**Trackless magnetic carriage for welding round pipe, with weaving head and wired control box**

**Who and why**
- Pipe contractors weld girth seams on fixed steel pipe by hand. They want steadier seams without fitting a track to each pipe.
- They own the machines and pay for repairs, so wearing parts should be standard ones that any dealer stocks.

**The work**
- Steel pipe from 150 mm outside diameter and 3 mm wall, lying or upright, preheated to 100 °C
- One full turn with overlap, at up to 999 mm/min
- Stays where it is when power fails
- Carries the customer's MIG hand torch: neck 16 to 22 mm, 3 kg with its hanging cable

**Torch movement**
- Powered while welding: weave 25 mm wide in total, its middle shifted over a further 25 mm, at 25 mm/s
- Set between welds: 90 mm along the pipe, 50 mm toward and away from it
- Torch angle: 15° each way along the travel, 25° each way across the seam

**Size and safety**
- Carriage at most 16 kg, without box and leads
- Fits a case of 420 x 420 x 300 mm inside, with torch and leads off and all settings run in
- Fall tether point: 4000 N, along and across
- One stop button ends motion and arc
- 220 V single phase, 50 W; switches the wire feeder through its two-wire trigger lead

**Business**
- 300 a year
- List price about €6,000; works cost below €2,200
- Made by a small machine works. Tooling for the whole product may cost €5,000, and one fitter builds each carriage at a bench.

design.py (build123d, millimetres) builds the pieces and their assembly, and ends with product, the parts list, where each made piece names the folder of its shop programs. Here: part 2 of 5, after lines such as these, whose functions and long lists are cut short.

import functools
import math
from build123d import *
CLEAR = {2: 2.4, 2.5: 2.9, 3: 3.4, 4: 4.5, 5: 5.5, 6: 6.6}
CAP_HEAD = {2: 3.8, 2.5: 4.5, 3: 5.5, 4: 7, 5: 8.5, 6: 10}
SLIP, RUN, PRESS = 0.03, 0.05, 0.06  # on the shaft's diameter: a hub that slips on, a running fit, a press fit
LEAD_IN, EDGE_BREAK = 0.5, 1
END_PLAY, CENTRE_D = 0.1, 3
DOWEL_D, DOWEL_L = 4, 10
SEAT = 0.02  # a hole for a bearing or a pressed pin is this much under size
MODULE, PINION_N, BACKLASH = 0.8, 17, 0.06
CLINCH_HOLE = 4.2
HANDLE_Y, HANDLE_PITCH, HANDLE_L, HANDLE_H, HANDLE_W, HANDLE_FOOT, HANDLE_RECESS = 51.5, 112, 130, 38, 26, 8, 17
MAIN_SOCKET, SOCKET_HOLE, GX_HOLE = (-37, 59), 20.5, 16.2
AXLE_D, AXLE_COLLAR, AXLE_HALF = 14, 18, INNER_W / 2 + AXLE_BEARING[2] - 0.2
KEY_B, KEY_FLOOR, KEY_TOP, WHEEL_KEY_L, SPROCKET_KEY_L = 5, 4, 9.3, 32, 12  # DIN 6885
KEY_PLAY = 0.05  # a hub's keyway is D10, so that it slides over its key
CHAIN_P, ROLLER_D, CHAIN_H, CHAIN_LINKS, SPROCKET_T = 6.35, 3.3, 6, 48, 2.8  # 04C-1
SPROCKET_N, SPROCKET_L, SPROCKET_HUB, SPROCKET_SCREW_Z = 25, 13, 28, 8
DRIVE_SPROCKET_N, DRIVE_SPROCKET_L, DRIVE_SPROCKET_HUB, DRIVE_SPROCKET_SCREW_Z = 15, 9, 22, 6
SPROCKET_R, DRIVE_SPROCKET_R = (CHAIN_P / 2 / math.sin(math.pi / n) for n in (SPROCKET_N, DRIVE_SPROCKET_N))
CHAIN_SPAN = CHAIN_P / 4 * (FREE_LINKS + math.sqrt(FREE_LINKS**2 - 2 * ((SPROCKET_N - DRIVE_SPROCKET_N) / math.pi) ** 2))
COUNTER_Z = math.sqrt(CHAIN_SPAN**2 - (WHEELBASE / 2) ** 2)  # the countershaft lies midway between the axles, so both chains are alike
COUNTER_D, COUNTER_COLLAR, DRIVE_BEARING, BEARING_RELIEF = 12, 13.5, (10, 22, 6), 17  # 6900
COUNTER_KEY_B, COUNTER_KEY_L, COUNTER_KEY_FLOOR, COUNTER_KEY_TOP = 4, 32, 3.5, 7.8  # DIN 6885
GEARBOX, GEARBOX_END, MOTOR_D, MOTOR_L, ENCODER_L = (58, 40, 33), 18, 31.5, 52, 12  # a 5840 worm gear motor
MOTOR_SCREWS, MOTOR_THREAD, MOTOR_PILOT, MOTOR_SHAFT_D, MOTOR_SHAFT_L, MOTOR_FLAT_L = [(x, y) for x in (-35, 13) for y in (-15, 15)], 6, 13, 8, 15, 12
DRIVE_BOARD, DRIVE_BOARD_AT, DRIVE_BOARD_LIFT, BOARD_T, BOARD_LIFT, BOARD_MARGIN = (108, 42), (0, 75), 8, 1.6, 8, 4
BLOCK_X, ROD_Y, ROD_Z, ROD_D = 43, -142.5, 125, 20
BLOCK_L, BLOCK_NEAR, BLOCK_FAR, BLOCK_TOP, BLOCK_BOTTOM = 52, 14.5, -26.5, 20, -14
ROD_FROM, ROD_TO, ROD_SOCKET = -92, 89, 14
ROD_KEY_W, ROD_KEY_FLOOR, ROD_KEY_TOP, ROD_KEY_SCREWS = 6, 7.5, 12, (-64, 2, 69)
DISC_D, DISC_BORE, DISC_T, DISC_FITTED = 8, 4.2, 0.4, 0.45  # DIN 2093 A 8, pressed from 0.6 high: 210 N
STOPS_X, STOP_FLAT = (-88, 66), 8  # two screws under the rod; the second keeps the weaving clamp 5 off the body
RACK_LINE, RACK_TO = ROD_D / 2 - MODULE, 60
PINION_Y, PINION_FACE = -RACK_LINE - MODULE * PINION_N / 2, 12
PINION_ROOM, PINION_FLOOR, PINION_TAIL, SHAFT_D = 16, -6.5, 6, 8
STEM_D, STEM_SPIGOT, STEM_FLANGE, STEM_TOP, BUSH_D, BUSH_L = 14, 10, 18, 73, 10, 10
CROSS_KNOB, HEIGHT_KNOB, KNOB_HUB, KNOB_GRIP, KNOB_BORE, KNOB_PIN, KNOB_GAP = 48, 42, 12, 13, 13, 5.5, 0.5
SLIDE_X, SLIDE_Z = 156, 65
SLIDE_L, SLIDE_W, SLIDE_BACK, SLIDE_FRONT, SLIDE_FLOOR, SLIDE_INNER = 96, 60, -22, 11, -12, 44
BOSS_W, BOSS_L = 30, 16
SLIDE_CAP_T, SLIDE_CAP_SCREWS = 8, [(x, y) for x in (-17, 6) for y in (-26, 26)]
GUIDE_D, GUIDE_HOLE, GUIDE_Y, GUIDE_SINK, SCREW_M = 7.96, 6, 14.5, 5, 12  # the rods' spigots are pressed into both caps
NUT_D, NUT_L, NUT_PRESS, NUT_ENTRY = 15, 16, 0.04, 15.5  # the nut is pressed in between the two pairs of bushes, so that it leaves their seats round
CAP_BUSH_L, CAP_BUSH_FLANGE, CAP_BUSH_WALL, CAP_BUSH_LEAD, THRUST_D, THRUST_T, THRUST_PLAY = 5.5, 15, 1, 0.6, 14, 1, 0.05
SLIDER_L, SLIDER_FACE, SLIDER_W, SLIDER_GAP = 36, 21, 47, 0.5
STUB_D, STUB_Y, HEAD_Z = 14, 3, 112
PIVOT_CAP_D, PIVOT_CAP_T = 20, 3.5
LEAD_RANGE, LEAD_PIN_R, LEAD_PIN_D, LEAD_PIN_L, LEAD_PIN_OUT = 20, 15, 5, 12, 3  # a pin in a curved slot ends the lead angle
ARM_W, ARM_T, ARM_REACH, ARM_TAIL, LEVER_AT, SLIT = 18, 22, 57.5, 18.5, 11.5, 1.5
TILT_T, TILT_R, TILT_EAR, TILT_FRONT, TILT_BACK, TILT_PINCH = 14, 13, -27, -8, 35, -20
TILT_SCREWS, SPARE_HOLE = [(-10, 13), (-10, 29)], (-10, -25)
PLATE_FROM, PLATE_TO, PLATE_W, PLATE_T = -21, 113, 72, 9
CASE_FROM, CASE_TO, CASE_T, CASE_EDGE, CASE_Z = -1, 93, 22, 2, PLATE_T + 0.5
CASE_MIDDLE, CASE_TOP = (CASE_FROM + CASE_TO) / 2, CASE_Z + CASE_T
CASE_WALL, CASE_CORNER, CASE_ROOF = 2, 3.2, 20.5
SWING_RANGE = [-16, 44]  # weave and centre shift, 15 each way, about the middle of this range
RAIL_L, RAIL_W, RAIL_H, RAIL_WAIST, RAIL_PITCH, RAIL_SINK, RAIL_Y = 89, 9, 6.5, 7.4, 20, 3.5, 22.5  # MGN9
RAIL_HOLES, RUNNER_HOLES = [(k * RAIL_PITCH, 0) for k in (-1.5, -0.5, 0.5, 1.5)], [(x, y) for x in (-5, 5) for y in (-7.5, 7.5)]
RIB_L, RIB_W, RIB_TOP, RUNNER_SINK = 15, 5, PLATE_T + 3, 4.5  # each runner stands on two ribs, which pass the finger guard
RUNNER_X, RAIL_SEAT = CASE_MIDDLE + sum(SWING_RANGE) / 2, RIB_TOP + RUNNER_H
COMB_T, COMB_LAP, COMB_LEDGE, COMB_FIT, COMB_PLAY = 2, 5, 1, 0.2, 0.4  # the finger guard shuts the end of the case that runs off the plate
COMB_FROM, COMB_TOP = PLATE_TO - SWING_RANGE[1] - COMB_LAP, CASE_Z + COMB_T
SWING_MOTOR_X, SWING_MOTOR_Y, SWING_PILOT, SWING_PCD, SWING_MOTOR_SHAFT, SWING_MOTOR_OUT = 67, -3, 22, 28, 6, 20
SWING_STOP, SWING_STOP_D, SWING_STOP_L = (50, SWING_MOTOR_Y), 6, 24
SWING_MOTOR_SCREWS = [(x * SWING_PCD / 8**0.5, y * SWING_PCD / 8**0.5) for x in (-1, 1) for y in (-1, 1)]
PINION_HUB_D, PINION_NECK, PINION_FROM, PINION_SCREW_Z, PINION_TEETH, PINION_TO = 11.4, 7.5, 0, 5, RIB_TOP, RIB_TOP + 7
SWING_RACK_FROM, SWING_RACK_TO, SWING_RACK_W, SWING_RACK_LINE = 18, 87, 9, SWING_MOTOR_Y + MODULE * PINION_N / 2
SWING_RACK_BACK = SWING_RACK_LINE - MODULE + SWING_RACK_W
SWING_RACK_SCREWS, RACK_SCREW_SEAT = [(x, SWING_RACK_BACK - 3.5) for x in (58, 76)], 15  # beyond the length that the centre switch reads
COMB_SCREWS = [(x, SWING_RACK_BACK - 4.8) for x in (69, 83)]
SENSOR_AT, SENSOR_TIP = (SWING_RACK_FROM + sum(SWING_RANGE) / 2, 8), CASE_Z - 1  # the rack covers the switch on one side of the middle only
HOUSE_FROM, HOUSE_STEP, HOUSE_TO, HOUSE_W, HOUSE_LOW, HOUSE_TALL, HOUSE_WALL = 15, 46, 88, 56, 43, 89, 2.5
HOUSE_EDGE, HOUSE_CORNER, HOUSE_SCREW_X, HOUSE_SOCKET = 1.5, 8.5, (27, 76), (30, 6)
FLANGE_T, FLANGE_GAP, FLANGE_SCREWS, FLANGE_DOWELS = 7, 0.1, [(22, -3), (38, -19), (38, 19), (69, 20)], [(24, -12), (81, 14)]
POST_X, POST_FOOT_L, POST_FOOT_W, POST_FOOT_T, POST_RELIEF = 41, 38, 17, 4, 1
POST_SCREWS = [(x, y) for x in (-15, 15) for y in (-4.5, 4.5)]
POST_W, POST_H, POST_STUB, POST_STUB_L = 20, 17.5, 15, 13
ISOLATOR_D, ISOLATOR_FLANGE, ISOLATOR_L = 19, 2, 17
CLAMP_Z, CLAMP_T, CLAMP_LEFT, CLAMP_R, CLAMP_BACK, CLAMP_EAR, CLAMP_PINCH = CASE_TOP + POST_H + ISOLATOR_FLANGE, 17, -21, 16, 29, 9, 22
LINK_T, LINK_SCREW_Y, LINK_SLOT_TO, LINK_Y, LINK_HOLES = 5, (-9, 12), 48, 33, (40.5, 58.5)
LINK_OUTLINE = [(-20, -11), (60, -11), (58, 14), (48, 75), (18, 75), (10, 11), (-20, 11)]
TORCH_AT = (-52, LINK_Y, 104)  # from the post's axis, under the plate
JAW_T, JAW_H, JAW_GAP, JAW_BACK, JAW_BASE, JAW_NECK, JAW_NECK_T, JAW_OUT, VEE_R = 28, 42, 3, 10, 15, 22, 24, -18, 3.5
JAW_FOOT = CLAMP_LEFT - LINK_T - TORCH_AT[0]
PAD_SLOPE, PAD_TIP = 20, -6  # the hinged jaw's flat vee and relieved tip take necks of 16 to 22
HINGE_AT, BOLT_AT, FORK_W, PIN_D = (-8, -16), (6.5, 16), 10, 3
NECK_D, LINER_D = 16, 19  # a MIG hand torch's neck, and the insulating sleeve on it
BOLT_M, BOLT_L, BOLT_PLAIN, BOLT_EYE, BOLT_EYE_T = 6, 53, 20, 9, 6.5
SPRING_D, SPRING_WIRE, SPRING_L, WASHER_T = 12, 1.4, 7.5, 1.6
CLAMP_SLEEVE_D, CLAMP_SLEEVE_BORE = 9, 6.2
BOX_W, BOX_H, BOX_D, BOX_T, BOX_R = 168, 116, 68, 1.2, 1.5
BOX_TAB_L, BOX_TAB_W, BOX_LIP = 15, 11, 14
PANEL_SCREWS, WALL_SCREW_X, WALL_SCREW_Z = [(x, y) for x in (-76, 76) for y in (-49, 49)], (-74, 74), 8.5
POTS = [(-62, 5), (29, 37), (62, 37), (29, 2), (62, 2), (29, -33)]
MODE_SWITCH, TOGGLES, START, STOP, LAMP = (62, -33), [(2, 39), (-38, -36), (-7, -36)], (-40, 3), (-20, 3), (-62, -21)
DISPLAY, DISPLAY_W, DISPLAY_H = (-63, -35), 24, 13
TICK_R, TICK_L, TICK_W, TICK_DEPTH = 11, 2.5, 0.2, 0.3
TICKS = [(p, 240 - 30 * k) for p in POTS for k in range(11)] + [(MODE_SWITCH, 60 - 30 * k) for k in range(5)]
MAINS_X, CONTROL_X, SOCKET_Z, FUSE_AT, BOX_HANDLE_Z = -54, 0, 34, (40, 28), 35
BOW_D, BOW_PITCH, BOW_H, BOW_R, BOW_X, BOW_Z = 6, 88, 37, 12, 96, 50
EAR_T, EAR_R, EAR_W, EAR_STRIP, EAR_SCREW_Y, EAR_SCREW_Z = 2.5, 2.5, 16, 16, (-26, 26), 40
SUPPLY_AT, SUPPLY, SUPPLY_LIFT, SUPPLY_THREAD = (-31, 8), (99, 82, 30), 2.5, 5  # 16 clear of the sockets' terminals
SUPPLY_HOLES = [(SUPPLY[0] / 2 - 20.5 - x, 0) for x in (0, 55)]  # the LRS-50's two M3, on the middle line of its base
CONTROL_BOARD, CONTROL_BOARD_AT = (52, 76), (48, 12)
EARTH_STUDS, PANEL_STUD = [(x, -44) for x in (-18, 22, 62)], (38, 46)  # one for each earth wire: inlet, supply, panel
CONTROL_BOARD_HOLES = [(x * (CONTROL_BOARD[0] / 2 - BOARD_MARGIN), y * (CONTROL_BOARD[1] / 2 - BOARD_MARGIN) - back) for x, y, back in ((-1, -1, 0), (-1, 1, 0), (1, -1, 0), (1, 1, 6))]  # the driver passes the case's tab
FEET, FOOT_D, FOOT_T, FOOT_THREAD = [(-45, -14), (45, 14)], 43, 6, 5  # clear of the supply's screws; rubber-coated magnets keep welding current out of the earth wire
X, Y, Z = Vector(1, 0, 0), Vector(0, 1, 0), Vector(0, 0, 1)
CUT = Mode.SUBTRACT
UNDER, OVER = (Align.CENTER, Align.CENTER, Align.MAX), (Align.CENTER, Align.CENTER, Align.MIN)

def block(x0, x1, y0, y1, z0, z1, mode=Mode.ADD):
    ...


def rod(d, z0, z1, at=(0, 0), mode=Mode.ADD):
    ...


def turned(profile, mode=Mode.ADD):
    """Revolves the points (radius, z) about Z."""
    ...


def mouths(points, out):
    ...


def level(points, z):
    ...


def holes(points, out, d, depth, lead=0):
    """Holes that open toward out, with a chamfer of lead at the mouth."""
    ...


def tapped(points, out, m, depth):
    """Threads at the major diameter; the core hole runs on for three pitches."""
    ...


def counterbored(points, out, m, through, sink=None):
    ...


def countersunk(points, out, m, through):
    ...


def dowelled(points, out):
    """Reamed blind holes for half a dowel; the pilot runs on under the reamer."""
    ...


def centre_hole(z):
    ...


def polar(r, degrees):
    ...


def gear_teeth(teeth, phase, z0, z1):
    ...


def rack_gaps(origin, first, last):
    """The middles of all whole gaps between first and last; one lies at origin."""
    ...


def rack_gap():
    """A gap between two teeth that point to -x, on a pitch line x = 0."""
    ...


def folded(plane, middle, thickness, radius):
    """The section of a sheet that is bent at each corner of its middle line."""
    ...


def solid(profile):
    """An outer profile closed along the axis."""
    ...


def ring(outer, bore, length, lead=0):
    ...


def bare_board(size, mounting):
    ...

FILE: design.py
ROD_PROFILE = [(d / 2, x) for d, x in ((ROD_D - RUN - 2, ROD_FROM), (ROD_D - RUN, ROD_FROM + 1), (ROD_D - RUN, ROD_TO - 1), (ROD_D - RUN - 2, ROD_TO))]
RACK_GAPS = rack_gaps(0, STOPS_X[0] + 6, RACK_TO)
ROD_THREAD = 16


def make_cross_rod():
    """Along z; the rack faces -y and the key -x."""
    with BuildPart() as bar:
        turned(solid(ROD_PROFILE))
        with BuildSketch(Plane.YZ):
            with Locations(*[(-RACK_LINE, z) for z in RACK_GAPS]):
                add(rack_gap())
        extrude(amount=ROD_D / 2, both=True, mode=CUT)
        block(-ROD_D, -ROD_KEY_FLOOR, -ROD_KEY_W / 2, ROD_KEY_W / 2, ROD_FROM, ROD_TO, CUT)
        tapped([(-ROD_KEY_FLOOR, 0, z) for z in ROD_KEY_SCREWS], -X, 2, 5)
        for z in STOPS_X:  # a flat for each stop screw
            block(ROD_D / 2 - 1, ROD_D, -ROD_D, ROD_D, z - STOP_FLAT / 2, z + STOP_FLAT / 2, CUT)
        tapped([(ROD_D / 2 - 1, 0, z) for z in STOPS_X], X, 4, 7.2)
        tapped([(0, 0, ROD_TO)], Z, 6, ROD_THREAD)
    return bar.part


def make_rod_key():
    with BuildPart() as key:
        block(ROD_FROM, ROD_TO, -ROD_KEY_W / 2, ROD_KEY_W / 2, ROD_KEY_FLOOR, ROD_KEY_TOP)
        counterbored([(x, 0, ROD_KEY_TOP) for x in ROD_KEY_SCREWS], Z, 2, ROD_KEY_TOP - ROD_KEY_FLOOR)
    return key.part


def journal(d, z0, z1):
    """A running diameter from its shoulder at z0 to its chamfered end at z1."""
    r = (d - RUN) / 2
    return [(r, z0), (r, z1 - math.copysign(LEAD_IN, z1 - z0)), (r - LEAD_IN, z1)]


PINION_TIP, PINION_COLLAR, PINION_SHOULDER = MODULE * (PINION_N + 2) / 2, 5.5, BLOCK_TOP - STEM_SPIGOT - END_PLAY
CROSS_KNOB_Z = STEM_TOP + KNOB_GAP
CROSS_PINION_PROFILE = [*journal(PINION_TAIL, -PINION_FACE / 2, BLOCK_BOTTOM + 0.5)[::-1], (PINION_TIP, -PINION_FACE / 2), (PINION_TIP, PINION_FACE / 2), (PINION_COLLAR, PINION_FACE / 2),
                        (PINION_COLLAR, PINION_SHOULDER), *journal(SHAFT_D, PINION_SHOULDER, CROSS_KNOB_Z + KNOB_BORE - 1)]


def make_cross_pinion():
    with BuildPart() as pinion:
        turned(solid(CROSS_PINION_PROFILE))
        rod(3 * PINION_TIP, -PINION_FACE / 2, PINION_FACE / 2, mode=CUT)
        gear_teeth(PINION_N, 90, -PINION_FACE / 2, PINION_FACE / 2)
        holes([(SHAFT_D / 2, 0, CROSS_KNOB_Z + KNOB_PIN)], X, PIN_D - SEAT, SHAFT_D)
        centre_hole(CROSS_PINION_PROFILE[-1][1])
    return pinion.part


STEM_PROFILE = [((PINION_ROOM + PRESS) / 2 - LEAD_IN, BLOCK_TOP - STEM_SPIGOT), ((PINION_ROOM + PRESS) / 2, BLOCK_TOP - STEM_SPIGOT + LEAD_IN), ((PINION_ROOM + PRESS) / 2, BLOCK_TOP),
                (STEM_FLANGE / 2, BLOCK_TOP), (STEM_FLANGE / 2, BLOCK_TOP + 1), (STEM_D / 2, BLOCK_TOP + 1), (STEM_D / 2, STEM_TOP)]


def make_knob_stem():
    with BuildPart() as stem:
        turned(solid(STEM_PROFILE))
        holes([(0, 0, STEM_TOP)], Z, BUSH_D, STEM_TOP, LEAD_IN)
        holes([(0, 0, BLOCK_TOP - STEM_SPIGOT)], -Z, BUSH_D, 1, LEAD_IN)
    return stem.part


# ================================================================ height slide
ROD_LEVEL, BOSS_FACE = ROD_Z - SLIDE_Z, SLIDE_BACK - BOSS_L
GUIDES = [(0, -GUIDE_Y), (0, GUIDE_Y)]


def make_slide_body():
    with BuildPart() as body:
        block(SLIDE_BACK, SLIDE_FRONT, -SLIDE_W / 2, SLIDE_W / 2, 0, SLIDE_L)
        block(SLIDE_FLOOR, SLIDE_FRONT, -SLIDE_INNER / 2, SLIDE_INNER / 2, 0, SLIDE_L, CUT)
        block(BOSS_FACE, SLIDE_BACK, -BOSS_W / 2, BOSS_W / 2, ROD_LEVEL - BOSS_W / 2, ROD_LEVEL + BOSS_W / 2)
        holes([(BOSS_FACE, 0, ROD_LEVEL)], -X, ROD_D, ROD_SOCKET, LEAD_IN)
        block(BOSS_FACE, BOSS_FACE + ROD_SOCKET, -(ROD_KEY_W + KEY_PLAY) / 2, (ROD_KEY_W + KEY_PLAY) / 2, ROD_LEVEL, SLIDE_L, CUT)  # the key clocks the rod
        counterbored([(SLIDE_FLOOR, 0, ROD_LEVEL)], X, 6, SLIDE_FLOOR - BOSS_FACE)
        tapped(level(SLIDE_CAP_SCREWS, SLIDE_L), Z, 3, 8)
        tapped(level(SLIDE_CAP_SCREWS, 0), -Z, 3, 8)
    return body.part


def make_slide_cap():
    with BuildPart() as cap:
        block(SLIDE_BACK, SLIDE_FRONT, -SLIDE_W / 2, SLIDE_W / 2, 0, SLIDE_CAP_T)
        holes([(0, 0, 0)], -Z, CAP_BUSH_FLANGE + 1, THRUST_T + CAP_BUSH_WALL)  # the bush's flange takes the screw's thrust
        holes([(0, 0, THRUST_T + CAP_BUSH_WALL)], -Z, BUSH_D, SLIDE_CAP_T, CAP_BUSH_WALL)
        holes(level(GUIDES, 0), -Z, GUIDE_HOLE, GUIDE_SINK, 0.3)
        holes(level(GUIDES, 0), -Z, GUIDE_HOLE - 0.2, GUIDE_SINK + 0.7)
        counterbored(level(SLIDE_CAP_SCREWS, SLIDE_CAP_T), Z, 3, SLIDE_CAP_T)
    return cap.part


GUIDE_SPIGOT = (GUIDE_HOLE + PRESS / 2) / 2
GUIDE_END = [(GUIDE_SPIGOT - LEAD_IN, LEAD_IN - GUIDE_SINK), (GUIDE_SPIGOT, 2 * LEAD_IN - GUIDE_SINK), (GUIDE_SPIGOT, END_PLAY), (GUIDE_D / 2 - LEAD_IN, END_PLAY), (GUIDE_D / 2, END_PLAY + LEAD_IN)]
GUIDE_PROFILE = GUIDE_END + [(r, SLIDE_L - z) for r, z in GUIDE_END[::-1]]


def make_guide_rod():
    with BuildPart() as guide:
        turned(solid(GUIDE_PROFILE))
    return guide.part


HEIGHT_KNOB_Z = SLIDE_L + SLIDE_CAP_T + KNOB_GAP
THREAD_FROM, THREAD_TO = THRUST_PLAY, SLIDE_L - THRUST_PLAY
LEAD_SCREW_PROFILE = [*journal(SHAFT_D, THREAD_FROM, 0.5 - SLIDE_CAP_T)[::-1], (SCREW_M / 2 - 1, THREAD_FROM), (SCREW_M / 2, THREAD_FROM + 1), (SCREW_M / 2, THREAD_TO - 1), (SCREW_M / 2 - 1, THREAD_TO),
                      *journal(SHAFT_D, THREAD_TO, HEIGHT_KNOB_Z + KNOB_BORE - 1)]


def make_lead_screw():
    """M12; its lead angle of 3 degrees holds the head overhead."""
    with BuildPart() as screw:
        turned(solid(LEAD_SCREW_PROFILE))
        holes([(SHAFT_D / 2, 0, HEIGHT_KNOB_Z + KNOB_PIN)], X, PIN_D - SEAT, SHAFT_D)
        centre_hole(LEAD_SCREW_PROFILE[-1][1])
    return screw.part


NUT_PROFILE = [((NUT_D + NUT_PRESS) / 2, 0), ((NUT_D + NUT_PRESS) / 2, NUT_L - 0.3), ((NUT_D + NUT_PRESS) / 2 - 0.3, NUT_L)]


def make_lead_nut():
    with BuildPart() as nut:
        turned(solid(NUT_PROFILE))
        holes([(0, 0, NUT_L)], Z, SCREW_M, NUT_L)
    return nut.part


def make_slider():
    """Origin on the lead screw, level with the stub that carries the arm."""
    half, inner = SLIDER_L / 2, SLIDE_INNER / 2 - SLIDER_GAP
    with BuildPart() as slider:
        block(SLIDE_FLOOR + 2 * SLIDER_GAP, SLIDER_FACE, -inner, inner, -half, half)
        block(SLIDE_FRONT + SLIDER_GAP, SLIDER_FACE, -SLIDER_W / 2, SLIDER_W / 2, -half, half)
        with mouths([(SLIDER_FACE, STUB_Y, 0)], X):
            Cylinder((STUB_D - RUN) / 2, ARM_W + END_PLAY, align=OVER)
        chamfer(slider.faces().sort_by(Axis.X)[-1].edges(), LEAD_IN)
        tapped([(SLIDER_FACE + ARM_W + END_PLAY, STUB_Y, 0)], X, 4, 10)
        holes([(SLIDER_FACE, STUB_Y + LEAD_PIN_R, 0)], X, LEAD_PIN_D - SEAT, LEAD_PIN_L - LEAD_PIN_OUT, 0.3)
        holes([(SLIDER_FACE, STUB_Y + LEAD_PIN_R, 0)], X, LEAD_PIN_D - 0.2, LEAD_PIN_L - LEAD_PIN_OUT + 0.7)
        holes([(0, 0, -half)], -Z, SCREW_M + 1, SLIDER_L)
        holes([(0, 0, -half)], -Z, NUT_D, half + NUT_L / 2)
        holes([(0, 0, -half)], -Z, NUT_ENTRY, half - NUT_L / 2, 0.3)
        holes(level(GUIDES, -half), -Z, BUSH_D, SLIDER_L, LEAD_IN)
        holes(level(GUIDES, half), Z, BUSH_D, 1, LEAD_IN)
    return slider.part


PIVOT_CAP_PROFILE = [(PIVOT_CAP_D / 2, 0), (PIVOT_CAP_D / 2, PIVOT_CAP_T - LEAD_IN), (PIVOT_CAP_D / 2 - LEAD_IN, PIVOT_CAP_T)]


def make_pivot_cap():
    """Keeps a slackened clamp on its stub."""
    with BuildPart() as cap:
        turned(solid(PIVOT_CAP_PROFILE))
        countersunk([(0, 0, PIVOT_CAP_T)], Z, 4, PIVOT_CAP_T)
    return cap.part


# ================================================================ head
def make_head_arm():
    """The lever clamps its slit end on the slider for the lead angle; its own stub is the tilt axis."""
    end = -ARM_REACH - ARM_TAIL
    with BuildPart() as arm:
        block(-ARM_W / 2, ARM_W / 2, -ARM_T / 2, ARM_T / 2, end, -TILT_T)
        fillet(arm.edges().filter_by(Axis.X).group_by(Axis.Z)[0].sort_by(Axis.Y)[-1], 6)
        fillet(arm.edges().filter_by(Axis.X).group_by(Axis.Z)[0].sort_by(Axis.Y)[0], 2)
        chamfer(arm.faces().filter_by(Axis.X).edges(), EDGE_BREAK)
        rod(STUB_D - RUN, -TILT_T, END_PLAY)
        chamfer(arm.faces().sort_by(Axis.Z)[-1].edges(), LEAD_IN)
        tapped([(0, 0, END_PLAY)], Z, 4, 10)
        holes([(-ARM_W / 2, 0, -ARM_REACH)], -X, STUB_D, ARM_W, LEAD_IN)
        with BuildSketch(Plane.YZ.offset(-ARM_W / 2)):
            sweep_angle = LEAD_RANGE - math.degrees(0.5 / LEAD_PIN_R)
            SlotArc(Edge.make_three_point_arc(*[Vector(0, -ARM_REACH) + Vector(*polar(LEAD_PIN_R, 90 + a)) for a in (-sweep_angle, 0, sweep_angle)]), LEAD_PIN_D + 1)
        extrude(amount=LEAD_PIN_OUT + 0.5, mode=CUT)
        block(-ARM_W / 2, ARM_W / 2, -SLIT / 2, SLIT / 2, end, -ARM_REACH, CUT)
        holes([(0, -ARM_T / 2, -ARM_REACH - LEVER_AT)], -Y, CLEAR[6], ARM_T / 2)
        holes([(0, 0, -ARM_REACH - LEVER_AT)], -Y, 6, ARM_T / 2)  # M6
    return arm.part


def make_tilt_clamp():
    with BuildPart() as clamp:
        with BuildSketch() as outline:
            Circle(TILT_R)
            Polygon((TILT_EAR, TILT_FRONT), (0, TILT_FRONT), (0, 0), (TILT_R, 0), (TILT_R, TILT_BACK), (TILT_EAR, TILT_BACK), align=None)
            fillet([v for v in outline.vertices() if v.Y != 0 and (v.Y > 1 or v.X < -1)], 3.5)
        extrude(amount=-TILT_T)
        holes([(0, 0, -TILT_T)], -Z, STUB_D, TILT_T, LEAD_IN)
        block(TILT_EAR, 0, -SLIT / 2, SLIT / 2, -TILT_T, 0, CUT)
        holes([(TILT_PINCH, TILT_FRONT, -TILT_T / 2)], -Y, CLEAR[5], -TILT_FRONT)
        holes([(TILT_PINCH, 0, -TILT_T / 2)], -Y, 5, TILT_BACK)  # M5
        holes(level(TILT_SCREWS, 0), Z, 5, TILT_T)  # M5
    return clamp.part


RAIL_SCREWS = [(CASE_MIDDLE + x, s * RAIL_Y) for s in (-1, 1) for x, _ in RAIL_HOLES]
RUNNER_SCREWS = [(RUNNER_X + x, s * RAIL_Y + y) for s in (-1, 1) for x, y in RUNNER_HOLES]
RIBS = [(RUNNER_X, y) for y in sorted({y for _, y in RUNNER_SCREWS})]
GEARBOX_SCREWS = [(SWING_MOTOR_X + x, SWING_MOTOR_Y + y) for x, y in SWING_MOTOR_SCREWS]


def make_swing_plate():
    """The bed of the weaving stage. The screws that hold it on the tilt clamp lie beside the gear case."""
    with BuildPart() as plate:
        block(PLATE_FROM, PLATE_TO, -PLATE_W / 2, PLATE_W / 2, 0, PLATE_T)
        with BuildSketch(Plane.XY.offset(PLATE_T)):
            with Locations(*RIBS):
                SlotOverall(RIB_L, RIB_W)
        extrude(amount=RIB_TOP - PLATE_T)
        countersunk(level(TILT_SCREWS, PLATE_T), Z, 5, PLATE_T)
        holes([(*SPARE_HOLE, PLATE_T)], Z, CLEAR[5], PLATE_T)
        counterbored(level(RUNNER_SCREWS, 0), -Z, 3, RIB_TOP, RUNNER_SINK)
        holes(level(FLANGE_SCREWS, 0), -Z, 3, PLATE_T)  # M3
        dowelled(level(FLANGE_DOWELS, 0), -Z)
        holes([(*SWING_STOP, PLATE_T)], Z, SWING_STOP_D - SEAT, PLATE_T, LEAD_IN)
        holes([(*SENSOR_AT, PLATE_T)], Z, 5, PLATE_T)  # M5 x 0.5 for the centre switch
        holes([(SWING_MOTOR_X, SWING_MOTOR_Y, 0)], -Z, PINION_ROOM, PLATE_T)
        holes([(0, 0, 0)], -Z, PIVOT_CAP_D + 1, PIVOT_CAP_T + 1)
    return plate.part


STOP_SLOT_X, STOP_SLOT_W, STOP_SLOT_TOP = SWING_STOP[0] - sum(SWING_RANGE) / 2, SWING_STOP_D + 1, SWING_STOP_L + 0.5
LEDGE_TO, LEDGE_W = CASE_TO - CASE_WALL + COMB_LEDGE, PLATE_W - 2 * (CASE_WALL - COMB_LEDGE)


def make_gear_case():
    """It slides along the plate, and covers its own rails and rack. A pin in a slot ends its stroke."""
    left, right, side, shoulder = CASE_FROM + CASE_WALL, CASE_TO - CASE_WALL, PLATE_W / 2 - CASE_WALL, RAIL_Y - RAIL_W / 2
    with BuildPart() as case:
        block(CASE_FROM, CASE_TO, -PLATE_W / 2, PLATE_W / 2, CASE_Z, CASE_TOP)
        chamfer(case.faces().sort_by(Axis.Z)[-1].edges(), CASE_EDGE)
        with BuildSketch(Plane.XY.offset(CASE_ROOF)):
            with Locations((CASE_MIDDLE, 0)):
                RectangleRounded(right - left, 2 * side, CASE_CORNER)
        extrude(amount=CASE_Z - CASE_ROOF, mode=CUT)
        with BuildSketch(Plane.XY.offset(CASE_Z)):  # a ledge for the finger guard
            with Locations((LEDGE_TO, 0)):
                RectangleRounded(LEDGE_TO - COMB_FROM + CASE_CORNER, LEDGE_W, CASE_CORNER, align=(Align.MAX, Align.CENTER))
        extrude(amount=COMB_T, mode=CUT)
        with BuildSketch(Plane.XY.offset(CASE_ROOF)) as seats:  # each rail lies against a shoulder, which is relieved at its ends
            ear, relief = 2 * CASE_CORNER + 0.6, shoulder - CASE_CORNER - 0.3
            Polygon((left, relief), (left + ear, relief), (left + ear, shoulder), (right - ear, shoulder), (right - ear, relief), (right, relief), (right, side), (left, side), align=None)
            fillet([v for v in seats.vertices() if abs(v.Y - shoulder) > 0.1], CASE_CORNER)
            mirror(about=Plane.XZ)
            with Locations(((SWING_RACK_FROM + SWING_RACK_TO) / 2, SWING_RACK_BACK)):
                RectangleRounded(SWING_RACK_TO - SWING_RACK_FROM + ear, SWING_RACK_W + 0.5, CASE_CORNER, align=(Align.CENTER, Align.MAX))
        extrude(amount=RAIL_SEAT - CASE_ROOF, mode=CUT)
        with BuildSketch(Plane.XY.offset(CASE_ROOF)):
            with Locations((STOP_SLOT_X, SWING_STOP[1])):
                SlotOverall(SWING_RANGE[1] - SWING_RANGE[0] + SWING_STOP_D, STOP_SLOT_W)
        extrude(amount=STOP_SLOT_TOP - CASE_ROOF, mode=CUT)
        tapped(level(RAIL_SCREWS, RAIL_SEAT), -Z, 3, 6)
        tapped(level(SWING_RACK_SCREWS, RAIL_SEAT), -Z, 2.5, 6)
        holes([(POST_X + x, y, CASE_TOP) for x, y in POST_SCREWS], Z, 3, CASE_TOP - RAIL_SEAT)  # M3
    return case.part


def make_finger_guard():
    """A comb, flush with the gear case's underside. It covers rails and rack where they run off the plate."""
    passing = [(x + RIB_L / 2, y, RIB_W) for x, y in RIBS] + [(SWING_MOTOR_X + PINION_NECK / 2, SWING_MOTOR_Y, PINION_NECK)]
    with BuildPart() as guard:
        with BuildSketch() as outline:
            with Locations((COMB_FROM, 0)):
                Rectangle(LEDGE_TO - COMB_FIT - COMB_FROM, LEDGE_W - 2 * COMB_FIT, align=(Align.MIN, Align.CENTER))
            fillet(outline.vertices().group_by(Axis.X)[-1], CASE_CORNER)
            for end, y, width in passing:
                with Locations((end - SWING_RANGE[0] + COMB_PLAY, y)):
                    SlotOverall(CASE_MIDDLE, width + 2 * COMB_PLAY, align=(Align.MAX, Align.CENTER), mode=CUT)
        extrude(amount=COMB_T)
        countersunk(level(COMB_SCREWS, 0), -Z, 2.5, COMB_T)
    return guard.part


SWING_RACK_GAPS = rack_gaps(SWING_MOTOR_X, SWING_RACK_FROM - 1, SWING_RACK_TO + 1)


def make_swing_rack():
    """Its teeth face -y. The centre switch reads the plain face at its near end"""
    with BuildPart() as rack:
        block(SWING_RACK_FROM, SWING_RACK_TO, SWING_RACK_BACK - SWING_RACK_W, SWING_RACK_BACK, CASE_Z, RAIL_SEAT)
        with BuildSketch():
            with Locations(*[(x, SWING_RACK_LINE) for x in SWING_RACK_GAPS]):
                add(rack_gap(), rotation=90)
        extrude(amount=RAIL_SEAT, mode=CUT)
        block(COMB_FROM - COMB_PLAY, SWING_RACK_TO, 0, SWING_RACK_BACK, CASE_Z, COMB_TOP, CUT)
        counterbored(level(SWING_RACK_SCREWS, CASE_Z), -Z, 2.5, RAIL_SEAT - CASE_Z, RACK_SCREW_SEAT - CASE_Z)
        tapped(level(COMB_SCREWS, COMB_TOP), -Z, 2.5, 5)
    return rack.part


def house_room(start, gap=0):
    with BuildSketch(mode=Mode.PRIVATE) as room:
        with Locations(((start + HOUSE_TO) / 2, 0)):
            RectangleRounded(HOUSE_TO - start - 2 * (HOUSE_WALL + gap), HOUSE_W - 2 * (HOUSE_WALL + gap), HOUSE_CORNER)
    return room.sketch


def make_motor_flange():
    """Motor and pinion come off the plate with it, from below"""
    with BuildPart() as flange:
        extrude(house_room(HOUSE_FROM, FLANGE_GAP), amount=-FLANGE_T)
        holes([(SWING_MOTOR_X, SWING_MOTOR_Y, 0)], Z, PINION_ROOM, FLANGE_T)
        holes([(SWING_MOTOR_X, SWING_MOTOR_Y, -FLANGE_T)], -Z, SWING_PILOT, 2.5, LEAD_IN)
        countersunk(level(GEARBOX_SCREWS, 0), Z, 3, FLANGE_T)
        holes(level(FLANGE_SCREWS, 0), Z, CLEAR[3], FLANGE_T)
        holes(level(FLANGE_DOWELS, 0), Z, DOWEL_D, FLANGE_T, 0.3)
        holes([(*SENSOR_AT, 0)], Z, 14, FLANGE_T)
        for s in (-1, 1):
            tapped([(x, s * (HOUSE_W / 2 - HOUSE_WALL - FLANGE_GAP), -FLANGE_T / 2) for x in HOUSE_SCREW_X], Y * s, 3, 6.5)
    return flange.part


def make_motor_housing():
    """A cover only: it slips over the motor's flange."""
    with BuildPart() as housing:
        for start, depth in ((HOUSE_FROM, HOUSE_LOW), (HOUSE_STEP, HOUSE_TALL)):
            with BuildSketch():
                with Locations(((start + HOUSE_TO) / 2, 0)):
                    RectangleRounded(HOUSE_TO - start, HOUSE_W, HOUSE_EDGE)
            extrude(amount=-depth)
        chamfer(housing.faces().sort_by(Axis.Z)[0].edges(), EDGE_BREAK)
        for start, depth in ((HOUSE_FROM, HOUSE_LOW), (HOUSE_STEP, HOUSE_TALL)):
            extrude(house_room(start), amount=HOUSE_WALL - depth, mode=CUT)
        holes([(*HOUSE_SOCKET, -HOUSE_LOW)], -Z, GX_HOLE, HOUSE_WALL)
        for s in (-1, 1):
            holes([(x, s * HOUSE_W / 2, -FLANGE_T / 2) for x in HOUSE_SCREW_X], Y * s, CLEAR[3], HOUSE_WALL + 1)
    return housing.part


SWING_PINION_PROFILE = [(PINION_HUB_D / 2, PINION_FROM), (PINION_HUB_D / 2, PINION_TEETH), (PINION_TIP, PINION_TEETH), (PINION_TIP, PINION_TO)]

def make_swing_pinion():
    with BuildPart() as pinion:
        rod(PINION_HUB_D, PINION_FROM, PLATE_T)
        rod(PINION_NECK, PLATE_T, PINION_TEETH)
        gear_teeth(PINION_N, 90, PINION_TEETH, PINION_TO)
        holes([(0, 0, PINION_FROM)], -Z, SWING_MOTOR_SHAFT, PINION_TO - PINION_FROM, LEAD_IN)
        holes([(PINION_HUB_D / 2, 0, PINION_SCREW_Z)], X, 3, PINION_HUB_D / 2)  # M3, onto the shaft's flat
    return pinion.part


def make_swing_post():
    with BuildPart() as post:
        Box(POST_FOOT_L, POST_FOOT_W, POST_FOOT_T, align=OVER)
        chamfer(post.edges().filter_by(Axis.Z), 1.5)
        with BuildSketch(Plane.XY.offset(POST_FOOT_T)):
            RectangleRounded(POST_W, POST_FOOT_W, 2)
        extrude(amount=POST_H - POST_FOOT_T)
        rod(POST_STUB + PRESS, POST_H, POST_H + POST_STUB_L)
        chamfer(post.faces().sort_by(Axis.Z)[-1].edges(), LEAD_IN)
        Box(POST_W, POST_FOOT_W, POST_RELIEF, align=OVER, mode=CUT)
        holes(level(POST_SCREWS, POST_FOOT_T), Z, CLEAR[3], POST_FOOT_T)
    return post.part


ISOLATOR_PROFILE = [(ISOLATOR_D / 2 + 1, 0), (ISOLATOR_D / 2 + 1, ISOLATOR_FLANGE), *journal(ISOLATOR_D, ISOLATOR_FLANGE, ISOLATOR_L)]


def make_insulating_cup():
    """Keeps welding current out of the weaving stage's rails."""
    with BuildPart() as cup:
        turned(solid(ISOLATOR_PROFILE))
        holes([(0, 0, 0)], -Z, POST_STUB, POST_STUB_L + 0.2, LEAD_IN)
    return cup.part


def make_swing_clamp():
    with BuildPart() as clamp:
        with BuildSketch() as outline:
            Polygon((CLAMP_LEFT, -CLAMP_R), (CLAMP_R, -CLAMP_R), (CLAMP_R, CLAMP_EAR), (CLAMP_EAR, CLAMP_R), (CLAMP_EAR, CLAMP_BACK), (CLAMP_LEFT, CLAMP_BACK), align=None)
            fillet(outline.vertices().group_by(Axis.X)[-1].sort_by(Axis.Y)[0], CLAMP_R - 1)
            fillet(outline.vertices().group_by(Axis.X)[-1].sort_by(Axis.Y)[-1], 12)
            fillet(outline.vertices().sort_by_distance((CLAMP_EAR, CLAMP_R, 0))[0], 3.5)
        extrude(amount=CLAMP_T)
        holes([(0, 0, 0)], -Z, ISOLATOR_D, CLAMP_T, LEAD_IN)
        block(-SLIT / 2, SLIT / 2, 0, CLAMP_BACK, 0, CLAMP_T, CUT)
        holes([(CLAMP_EAR, CLAMP_PINCH, CLAMP_T / 2)], X, CLEAR[6], CLAMP_EAR)
        holes([(0, CLAMP_PINCH, CLAMP_T / 2)], X, 6, -CLAMP_LEFT)  # M6
        tapped([(CLAMP_LEFT, y, CLAMP_T / 2) for y in LINK_SCREW_Y], -X, 5, 10)
    return clamp.part


def make_torch_link():
    """x runs toward the pipe: the slot lifts the clamp for a torch with a longer neck."""
    with BuildPart() as link:
        with BuildSketch() as outline:
            Polygon(*LINK_OUTLINE, align=None)
            fillet(outline.vertices().group_by(Axis.Y)[-1], 15)
            fillet(outline.vertices().filter_by_position(Axis.Y, -20, 20), 9)
            with Locations(((LINK_SCREW_Y[0] + LINK_SLOT_TO) / 2, 0)):
                SlotCenterToCenter(LINK_SLOT_TO - LINK_SCREW_Y[0], CLEAR[5], mode=CUT)
        extrude(amount=LINK_T)
        holes([(LINK_Y, y, LINK_T) for y in LINK_HOLES], Z, CLEAR[5], LINK_T)
    return link.part


VEE_APEX = LINER_D / 2 * math.sqrt(2)


def vee(*corners):
    """A jaw's seat; its root, the first corner, is round."""
    with BuildSketch(mode=Mode.PRIVATE) as seat:
        Polygon(*corners, align=None)
        fillet(seat.vertices().sort_by_distance((*corners[0], 0))[0], VEE_R)
    extrude(seat.sketch, amount=JAW_T / 2, both=True, mode=CUT)


JAW_SCREW_Y = [CLAMP_Z + CLAMP_T / 2 + y - TORCH_AT[2] for y in LINK_HOLES]
KNUCKLE = JAW_H / 2 + HINGE_AT[1]
FORK_FLOOR, BOLT_FLOOR, BOLT_SLOT = HINGE_AT[1] + KNUCKLE + 0.7, BOLT_AT[1] - BOLT_M / 2 - 1, BOLT_M + 1


def make_fixed_jaw():
    half, top = JAW_T / 2, JAW_H / 2
    with BuildPart() as jaw:
        block(JAW_GAP, JAW_FOOT, -top, top, -half, half)
        for side in (-1, 1):
            block(JAW_BACK, JAW_BASE, side * JAW_NECK / 2, side * top, -half, half, CUT)
            block(JAW_BACK, JAW_BASE, -top, top, side * JAW_NECK_T / 2, side * half, CUT)
        vee((VEE_APEX, 0), (0, VEE_APEX), (0, -VEE_APEX))
        with BuildSketch() as tongue:  # for the hinge; it runs into the seat's flank
            inner = HINGE_AT[1] + KNUCKLE
            Polygon((HINGE_AT[0], -top), (JAW_BACK - 2, -top), (JAW_BACK - 2, JAW_BACK - 2 - VEE_APEX), (VEE_APEX + inner, inner), (HINGE_AT[0], inner), align=None)
            fillet(tongue.vertices().sort_by_distance((JAW_GAP, inner, 0))[0], VEE_R)
            with Locations(HINGE_AT):
                Circle(KNUCKLE)
        extrude(amount=FORK_W / 2 - 0.1, both=True)
        block(JAW_GAP, JAW_BACK, JAW_NECK / 2, top, -BOLT_SLOT / 2, BOLT_SLOT / 2, CUT)
        holes(level([HINGE_AT, BOLT_AT], half), Z, PIN_D - SEAT, JAW_T)
        tapped([(JAW_FOOT, y, 0) for y in JAW_SCREW_Y], X, 5, 7)
    return jaw.part


def make_hinged_jaw():
    half, top = JAW_T / 2, JAW_H / 2
    with BuildPart() as jaw:
        block(JAW_OUT, -JAW_GAP, -top, top, -half, half)
        chamfer(jaw.edges().filter_by(Axis.Z).group_by(Axis.X)[0].sort_by(Axis.Y)[0], 5)
        root, slope = -LINER_D / 2 / math.cos(math.radians(PAD_SLOPE)), math.tan(math.radians(PAD_SLOPE))
        vee((root, 0), (0, root / slope), (0, top), (PAD_TIP, top), (PAD_TIP, (PAD_TIP - root) / slope))
        block(JAW_OUT, 0, -top, FORK_FLOOR, -FORK_W / 2, FORK_W / 2, CUT)
        block(JAW_OUT, 0, BOLT_FLOOR, top, -BOLT_SLOT / 2, BOLT_SLOT / 2, CUT)
        holes([(*HINGE_AT, half)], Z, PIN_D + 0.1, JAW_T)
    return jaw.part


BOLT_PROFILE = [(BOLT_EYE / 2 - 2.5, -BOLT_EYE / 2), (BOLT_EYE / 2, 2.5 - BOLT_EYE / 2), (BOLT_EYE / 2, BOLT_M / 2), (BOLT_M / 2, BOLT_EYE / 2), (BOLT_M / 2, BOLT_L - LEAD_IN), (BOLT_M / 2 - LEAD_IN, BOLT_L)]


def make_swing_bolt():
    """The eye lies at the origin, round y; the thread runs along +z. The eye of a DIN 444 bolt is too large for these jaws."""
    with BuildPart() as bolt:
        turned(solid(BOLT_PROFILE))
        Box(BOLT_EYE, BOLT_EYE_T, 2 * BOLT_L, mode=Mode.INTERSECT)
        holes([(0, BOLT_EYE_T / 2, 0)], Y, PIN_D + 0.1, BOLT_EYE_T)
        centre_hole(BOLT_L)
    return bolt.part


def make_clamp_sleeve():
    """Inside the spring."""
    return ring(CLAMP_SLEEVE_D, CLAMP_SLEEVE_BORE, SPRING_L)


def make_clamp_spring():
    return ring(SPRING_D, SPRING_D - 2 * SPRING_WIRE, SPRING_L)


# ================================================================ control box
BOX_BEND = BOX_R + BOX_T
PANEL_HOLES = [*[(p, 7.3) for p in POTS], (MODE_SWITCH, 10.2), *[(p, 12.2) for p in (*TOGGLES, START, STOP)], (LAMP, 3.1), *[(p, CLEAR[3]) for p in PANEL_SCREWS]]
WALL_HOLES = [((x, WALL_SCREW_Z), CLEAR[3]) for x in WALL_SCREW_X]
LOWER_WALL_HOLES = [((MAINS_X, SOCKET_Z), SOCKET_HOLE), ((CONTROL_X, SOCKET_Z), SOCKET_HOLE), (FUSE_AT, 12.2), *WALL_HOLES]
UPPER_WALL_HOLES = [*[((s * HANDLE_PITCH / 2, BOX_HANDLE_Z), CLEAR[6]) for s in (-1, 1)], (PANEL_STUD, 4), *WALL_HOLES]


def make_control_panel():
    wall, face = (BOX_H - BOX_T) / 2, BOX_D - BOX_T / 2
    with BuildPart() as panel:
        extrude(folded(Plane.YZ, [(-wall, 0), (-wall, face), (wall, face), (wall, 0)], BOX_T, BOX_R), amount=BOX_W / 2, both=True)
        with BuildSketch(Plane.XY.offset(BOX_D)):
            for centre, d in PANEL_HOLES:
                with Locations(centre):
                    Circle(d / 2)
            with Locations(DISPLAY):
                Rectangle(DISPLAY_W, DISPLAY_H)
        extrude(amount=-BOX_T, mode=CUT)
        with BuildSketch(Plane.XY.offset(BOX_D)):
            with Locations(*[Pos(*centre) * Rot(0, 0, angle) * Pos(TICK_R + TICK_L / 2, 0) for centre, angle in TICKS]):
                Rectangle(TICK_L, TICK_W)
        extrude(amount=-TICK_DEPTH, mode=CUT)
        for side, pierced in ((-1, LOWER_WALL_HOLES), (1, UPPER_WALL_HOLES)):
            for (x, z), d in pierced:
                holes([(x, side * BOX_H / 2, z)], Y * side, d, BOX_T)
    return panel.part


CASE_SIDE, CASE_BACK = BOX_H / 2 - BOX_T - 0.2, BOX_H / 2 - BOX_T - BOX_BEND  # half widths of a side wall and of the flat back
SUPPLY_SCREWS = [(SUPPLY_AT[0] + x, SUPPLY_AT[1] + y) for x, y in SUPPLY_HOLES]
CONTROL_POSTS = [(CONTROL_BOARD_AT[0] + x, CONTROL_BOARD_AT[1] + y) for x, y in CONTROL_BOARD_HOLES]
BACK_HOLES = [*[(p, CLEAR[3]) for p in SUPPLY_SCREWS], *[(p, CLINCH_HOLE) for p in CONTROL_POSTS], *[(p, CLEAR[4]) for p in FEET], *[(p, 4) for p in EARTH_STUDS]]


def make_control_case():
    """Shut all round against steel dust and drips; the 5 W lost inside warm its walls by 7 K."""
    side, lip, low, top = (BOX_W - BOX_T) / 2, BOX_H / 2 - 1.5 * BOX_T, BOX_T / 2, BOX_D - 1.5 * BOX_T
    tab = BOX_W / 2 - BOX_TAB_L
    with BuildPart() as case:
        extrude(folded(Plane.XZ, [(-tab, top), (-side, top), (-side, low), (side, low), (side, top), (tab, top)], BOX_T, BOX_R), amount=CASE_BACK, both=True)
        block(-BOX_W, BOX_W, BOX_TAB_W - CASE_BACK, CASE_BACK - BOX_TAB_W, BOX_D - BOX_T - BOX_BEND, BOX_D, CUT)
        extrude(folded(Plane.YZ, [(-lip, BOX_LIP), (-lip, low), (lip, low), (lip, BOX_LIP)], BOX_T, BOX_R), amount=BOX_W / 2 - BOX_BEND - 1, both=True)
        for s in (-1, 1):
            block(s * BOX_W / 2, s * (BOX_W / 2 - BOX_T), -CASE_SIDE, CASE_SIDE, BOX_BEND + 1, BOX_D - BOX_T - BOX_BEND)
            block(s * BOX_W / 2, s * (BOX_W / 2 - BOX_T), BOX_TAB_W + 2 - CASE_BACK, CASE_BACK - BOX_TAB_W - 2, BOX_D / 2, BOX_D - BOX_T - 0.2)
            holes([(s * BOX_W / 2, y, EAR_SCREW_Z) for y in EAR_SCREW_Y], X * s, CLINCH_HOLE, BOX_T)
            holes([(x, s * (BOX_H / 2 - BOX_T), WALL_SCREW_Z) for x in WALL_SCREW_X], Y * s, CLINCH_HOLE, BOX_T)
        holes(level(PANEL_SCREWS, BOX_D - BOX_T), Z, CLINCH_HOLE, BOX_T)
        for centre, d in BACK_HOLES:
            holes([(*centre, BOX_T)], Z, d, BOX_T)
    return case.part


def make_supply_plate():
    """The supply lies flat on it, over the head of a foot's screw, and gives its heat through it to the case"""
    with BuildPart() as plate:
        with BuildSketch():
            RectangleRounded(*SUPPLY[:2], 3)
        extrude(amount=SUPPLY_LIFT)
        holes(level(SUPPLY_HOLES, 0), -Z, CLEAR[3], SUPPLY_LIFT)
        holes([(FEET[0][0] - SUPPLY_AT[0], FEET[0][1] - SUPPLY_AT[1], 0)], -Z, 10, SUPPLY_LIFT)
    return plate.part


EAR_OUT, EAR_BEND = BOW_X - BOX_W / 2, EAR_R + EAR_T


def make_bow_bracket():
    """It lies on the case's side at x = 0, with the top of its ears at z = 0."""
    half = (BOW_PITCH + EAR_W) / 2
    with BuildPart() as bracket:
        extrude(folded(Plane.XZ, [(EAR_T / 2, -EAR_STRIP), (EAR_T / 2, -EAR_T / 2), (EAR_OUT + EAR_W / 2, -EAR_T / 2)], EAR_T, EAR_R), amount=half, both=True)
        block(-1, 3 * EAR_OUT, EAR_W - half, half - EAR_W, -EAR_BEND, 1, CUT)
        fillet(bracket.edges().filter_by(Axis.Z).group_by(Axis.X)[-1], EAR_W / 2 - 1)
        holes([(EAR_OUT, s * BOW_PITCH / 2, 0) for s in (-1, 1)], Z, CLEAR[3], EAR_T)
        holes([(EAR_T, y, EAR_SCREW_Z - BOW_Z) for y in EAR_SCREW_Y], X, CLEAR[3], EAR_T)
    return bracket.part


def make_guard_bow():
    feet = [(0, s * BOW_PITCH / 2, 0) for s in (-1, 1)]
    with BuildPart() as bow:
        with BuildLine() as path:
            FilletPolyline(feet[0], (0, -BOW_PITCH / 2, BOW_H), (0, BOW_PITCH / 2, BOW_H), feet[1], radius=BOW_R)
        with BuildSketch(Plane(feet[0])):
            Circle(BOW_D / 2)
        sweep(path=path.line)
        tapped(feet, -Z, 3, 8)
    return bow.part


def make_control_board():
    return bare_board(CONTROL_BOARD, CONTROL_BOARD_HOLES)


# ================================================================ standard parts
STANDARD = {
    "Corner screw": "ISO4762 M5x12", "Cover screw": "ISO4762 M4x12", "Frame screw": "ISO10642 M4x20", "Dowel": "ISO2338 4x10", "Skin screw": "ISO7045 M3x8", "Lobe screw": "ISO7380 M3x8",
    "Floor screw": "ISO7380 M4x8", "Guard screw": "ISO4762 M4x10", "Guard washer": "ISO7089 M4", "Lug screw": "ISO4762 M5x20", "Terminal nut": "ISO4032 M4", "Handle screw": "ISO4762 M6x16", "Handle nut": "ISO4032 M6",
    "Axle screw": "ISO10642 M5x16", "Sprocket screw": "ISO4026 M4x4", "Motor screw": "ISO4762 M4x10", "Washer": "ISO7089 M5", "Board screw": "ISO7045 M3x5", "Standoff screw": "ISO10642 M3x16",
    "Mount screw": "ISO4762 M5x16", "Jack screw": "ISO4762 M4x16", "Bridge screw": "ISO4762 M4x16", "Hub screw": "ISO4026 M4x5", "Gear screw": "ISO4026 M3x4", "Chain guard screw": "ISO7045 M3x6", "Floor nut": "CLINCH M3",
    "Bracket screw": "ISO4762 M5x25", "Block screw": "ISO4762 M4x12", "Friction screw": "ISO4762 M4x35", "Key screw": "ISO4762 M2x6", "Stop screw": "ISO4762 M4x6", "Rod screw": "ISO4762 M6x20",
    "Knob pin": "ISO2338 3x16", "Slide screw": "ISO4762 M3x12", "Pivot screw": "ISO10642 M4x12", "Tilt screw": "ISO4762 M5x20", "Plate screw": "ISO10642 M5x20", "Housing screw": "ISO7380 M3x8",
    "Gearbox screw": "ISO10642 M3x12", "Flange screw": "ISO4762 M3x12", "Rail screw": "ISO4762 M3x8", "Runner screw": "ISO4762 M3x10", "Rack screw": "ISO4762 M2.5x12", "Stop pin": f"ISO2338 {SWING_STOP_D}x{SWING_STOP_L}",
    "Finger guard screw": "ISO10642 M2.5x6", "Lead pin": "ISO2338 5x12", "Pinion screw": "ISO4026 M3x3", "Sensor nut": "ISO4035 M5x0.5",
    "Post screw": "ISO4762 M3x10", "Pinch screw": "ISO4762 M6x20", "Link screw": "ISO4762 M5x14", "Jaw screw": "ISO4762 M5x12", "Jaw pin": "ISO2338 3x28",
    "Panel screw": "ISO7045 M3x6", "Clinch nut": "CLINCH M3", "Bow screw": "ISO7045 M3x8", "Supply screw": "ISO7380 M3x8", "Control standoff": "STANDOFF M3x8", "Earth stud": "STUD M4x10",
    "Box nut": "ISO4032 M4", "Foot screw": "ISO7380 M4x5", "Lamp": "LED 3",
}


def hexagon(across, z0, z1, mode=Mode.ADD):
    with BuildSketch(Plane.XY.offset(z0), mode=Mode.PRIVATE) as flats:
        RegularPolygon(across / 2, 6, major_radius=False)
    extrude(flats.sketch, amount=z1 - z0, mode=mode)


@functools.cache
def standard(name):
    """The standard part of that name, at its table sizes."""
    kind, size = STANDARD[name].split()
    d, length = ([float(v) for v in size.lstrip("M").split("x")] + [0])[:2]
    with BuildPart() as part:
        if kind in ("ISO4762", "ISO7380", "ISO7045", "ISO10642", "ISO4026"):
            turned(solid([(0.38 * d, -length), (d / 2, 0.12 * d - length), (d / 2, 0)]))
            head = {"ISO4762": [(CAP_HEAD[d] / 2, 0), (CAP_HEAD[d] / 2, 0.9 * d), (0.45 * CAP_HEAD[d], d)], "ISO7380": [(0.95 * d, 0), (0.95 * d, 0.1 * d), (0.75 * d, 0.35 * d), (0.4 * d, 0.55 * d)],
                    "ISO7045": [(0.93 * d, 0), (0.93 * d, 0.35 * d), (0.8 * d, 0.6 * d), (0.5 * d, 0.8 * d)], "ISO10642": [(d / 2, -0.62 * d), (1.12 * d, 0)]}.get(kind)
            if head:
                turned(solid(head))
            top = head[-1][1] if head else 0
            hexagon(d * (0.8 if kind == "ISO4762" else 0.5), top - 0.4 * d, top, CUT)
        elif kind in ("ISO4032", "ISO4035"):
            hexagon({4: 7, 5: 8, 6: 10}[d], 0, {4: 3.2, 5: 2.5, 6: 5.2}[d])
            rod(d, 0, d, mode=CUT)
        elif kind == "ISO7089":
            add(ring(*{4: (9, 4.3, 0.8), 5: (10, 5.3, 1)}[d]))
        elif kind == "ISO2338":
            rod(d, 0, length)
            chamfer(part.edges().filter_by(GeomType.CIRCLE), 0.3)
        elif kind == "CLINCH":
            turned([(d / 2, -0.9), (CLINCH_HOLE / 2, -0.9), (CLINCH_HOLE / 2, 0), (3.15, 0), (3.15, 1.5), (d / 2, 1.5)])
        elif kind == "STANDOFF":
            add(ring(CLINCH_HOLE, d, length))
        elif kind == "STUD":
            rod(d, 0, length)
        else:
            turned(solid([(1.9, 0), (1.9, 1), (1.5, 1), (1.5, 3.7), (1, 4.8), (0.2, 5.2)]))
            with Locations((-1.27, 0, 0), (1.27, 0, 0)):
                Box(0.5, 0.5, 4, align=UNDER)
    return part.part


def make_bearing_ring(size, outer):
    bore, outside, width = size
    split = bore + 0.32 * (outside - bore)
    return ring(outside, split + 0.5, width) if outer else ring(split, bore, width)


def make_key(width, length):
    with BuildPart() as key:
        with BuildSketch():
            SlotOverall(length, width)
        extrude(amount=width)
    return key.part


def make_cap_bush():
    """Its flange seats on z = 0."""
    with BuildPart() as bush:
        rod(BUSH_D, CAP_BUSH_WALL - CAP_BUSH_L, CAP_BUSH_WALL)
        chamfer(bush.edges().filter_by(GeomType.CIRCLE).sort_by(Axis.Z)[0], CAP_BUSH_LEAD, CAP_BUSH_LEAD * math.tan(math.radians(20)), reference=bush.faces().filter_by(GeomType.CYLINDER)[0])
        rod(CAP_BUSH_FLANGE, 0, CAP_BUSH_WALL)
        Cylinder(SHAFT_D / 2, 3 * CAP_BUSH_L, mode=CUT)
        fillet(bush.edges().filter_by(GeomType.CIRCLE).group_by(Axis.Z)[-1].sort_by(SortBy.RADIUS)[0], 0.9 * CAP_BUSH_WALL)  # the bend
        with Locations((0, -CAP_BUSH_FLANGE / 2, 0)):
            Box(0.1 + 0.008 * BUSH_D, CAP_BUSH_FLANGE, 3 * CAP_BUSH_L, mode=CUT)  # the joint
    return bush.part


def make_disc_spring():
    with BuildPart() as spring:
        turned([(DISC_D / 2, 0), (DISC_D / 2, DISC_T), (DISC_BORE / 2, DISC_FITTED), (DISC_BORE / 2, DISC_FITTED - DISC_T)])
    return spring.part


def make_nut(across, m, height):
    with BuildPart() as nut:
        hexagon(across, 0, height)
        rod(m, 0, height, mode=CUT)
    return nut.part


def make_standoff():
    with BuildPart() as standoff:
        hexagon(5.5, 0, DRIVE_BOARD_LIFT)
        rod(3, 0, DRIVE_BOARD_LIFT, mode=CUT)
    return standoff.part


# ================================================================ bought units
def sprocket(teeth, pitch_r, length, hub, bore, key_b, key_top, screw_z):
    """The toothed face lies on z = 0; a gap and the keyway point along +x, the set screw along +y."""
    seat = ROLLER_D / 2 + 0.1
    with BuildPart() as wheel:
        with BuildSketch():
            Circle(pitch_r + 1.3)
            with PolarLocations(pitch_r, teeth):
                Circle(seat, mode=CUT)
                Polygon((-0.7, 0.9 * seat), (-0.7, -0.9 * seat), (2, -1.6 * seat), (2, 1.6 * seat), align=None, mode=CUT)
        extrude(amount=SPROCKET_T)
        rod(hub, 0, length)
        holes([(0, 0, length)], Z, bore, length, LEAD_IN)
        block(0, key_top, -(key_b + KEY_PLAY) / 2, (key_b + KEY_PLAY) / 2, 0, length, CUT)
        holes([(0, hub / 2, screw_z)], Y, 4, hub / 2)
    return wheel.part


def make_sprocket():
    return sprocket(SPROCKET_N, SPROCKET_R, SPROCKET_L, SPROCKET_HUB, AXLE_D, KEY_B, KEY_TOP, SPROCKET_SCREW_Z)


def make_drive_sprocket():
    return sprocket(DRIVE_SPROCKET_N, DRIVE_SPROCKET_R, DRIVE_SPROCKET_L, DRIVE_SPROCKET_HUB, COUNTER_D, COUNTER_KEY_B, COUNTER_KEY_TOP, DRIVE_SPROCKET_SCREW_Z)


CHAIN_SLOPE, CHAIN_LEAN = math.degrees(math.asin(COUNTER_Z / CHAIN_SPAN)), math.degrees(math.asin((SPROCKET_R - DRIVE_SPROCKET_R) / CHAIN_SPAN))
CHAIN_RUN = CHAIN_SPAN * math.cos(math.radians(CHAIN_LEAN)) / CHAIN_P  # pitches in a straight run
CHAIN_LEAD = (CHAIN_LEAN - CHAIN_SLOPE) * DRIVE_SPROCKET_N / 360 % 1  # from the start of the upper run to its first pin, with the countershaft's key up


@functools.cache
def make_chain():
    """Round a drive sprocket at the origin and an axle's sprocket on +x."""
    axle, wrap = X * CHAIN_SPAN, SPROCKET_N * (0.5 + CHAIN_LEAN / 180)

    def pin(s):
        if s < CHAIN_RUN:
            return Vector(*polar(DRIVE_SPROCKET_R, 90 + CHAIN_LEAN)) + Vector(*polar(s * CHAIN_P, CHAIN_LEAN))
        if s < CHAIN_RUN + wrap:
            return axle + Vector(*polar(SPROCKET_R, 90 + CHAIN_LEAN - (s - CHAIN_RUN) * 360 / SPROCKET_N))
        if s < 2 * CHAIN_RUN + wrap:
            return axle + Vector(*polar(SPROCKET_R, -90 - CHAIN_LEAN)) - Vector(*polar((s - CHAIN_RUN - wrap) * CHAIN_P, -CHAIN_LEAN))
        return Vector(*polar(DRIVE_SPROCKET_R, 90 + CHAIN_LEAN + (CHAIN_LINKS - s) * 360 / DRIVE_SPROCKET_N))

    pins = [pin(k + CHAIN_LEAD) for k in range(CHAIN_LINKS)]
    places = [Location((p + q) / 2, (0, 0, math.degrees(math.atan2(q.Y - p.Y, q.X - p.X)))) for p, q in zip(pins, pins[1:] + pins[:1])]
    with BuildPart() as chain:
        for inside, outside, these in ((1.55, 2.4, places[::2]), (2.45, 3.2, places[1::2])):
            with BuildSketch(Plane.XY.offset(inside), Plane.XY.offset(-outside)):
                with Locations(*these):
                    SlotCenterToCenter(CHAIN_P, CHAIN_H)
            extrude(amount=outside - inside)
        with Locations(*pins):
            Cylinder(ROLLER_D / 2, 3.1)
            Cylinder(1.15, 7.9)
    return chain.part


MOTOR_CAN = Pos(GEARBOX_END - GEARBOX[0], 0, -GEARBOX[2] / 2) * Rot(0, -90, 0)  # where the motor stands on its gearbox


def make_travel_gearbox():
    """Its face lies on z = 0, round the shaft"""
    with BuildPart() as gearbox:
        with BuildSketch():
            with Locations((GEARBOX_END - GEARBOX[0] / 2, 0)):
                RectangleRounded(*GEARBOX[:2], 3)
        extrude(amount=-GEARBOX[2])
        rod(MOTOR_PILOT, 0, 1)
        rod(MOTOR_SHAFT_D + RUN, -GEARBOX[2], 1, mode=CUT)
        holes(level(MOTOR_SCREWS, 0), Z, 4, MOTOR_THREAD)
    return gearbox.part


def make_travel_motor():
    with BuildPart() as motor:
        rod(MOTOR_D, 0, MOTOR_L)
        fillet(motor.faces().sort_by(Axis.Z)[-1].edges(), 1.5)
        rod(MOTOR_D - 4, MOTOR_L, MOTOR_L + ENCODER_L)  # the encoder's cap
    return motor.part


def make_travel_shaft():
    with BuildPart() as shaft:
        rod(MOTOR_SHAFT_D - SLIP, -GEARBOX[2], MOTOR_SHAFT_L)
        chamfer(shaft.edges().filter_by(GeomType.CIRCLE), 0.4)
        block(MOTOR_SHAFT_D / 2 - 1, MOTOR_SHAFT_D, -4, 4, MOTOR_SHAFT_L - MOTOR_FLAT_L, MOTOR_SHAFT_L, CUT)
    return shaft.part


def rail_section(play=0):
    wide, waist, high = RAIL_W / 2 + play, RAIL_WAIST / 2 + play, RAIL_H
    with BuildSketch(Plane.YZ, mode=Mode.PRIVATE) as section:
        Polygon((0, -play), (wide, -play), (wide, 0.45 * high), (waist, 0.58 * high), (waist, 0.68 * high), (wide, 0.8 * high), (wide, 0.95 * high + play), (wide - 0.05 * high, high + play), (0, high + play), align=None)
        mirror(about=Plane.YZ)
    return section.sketch
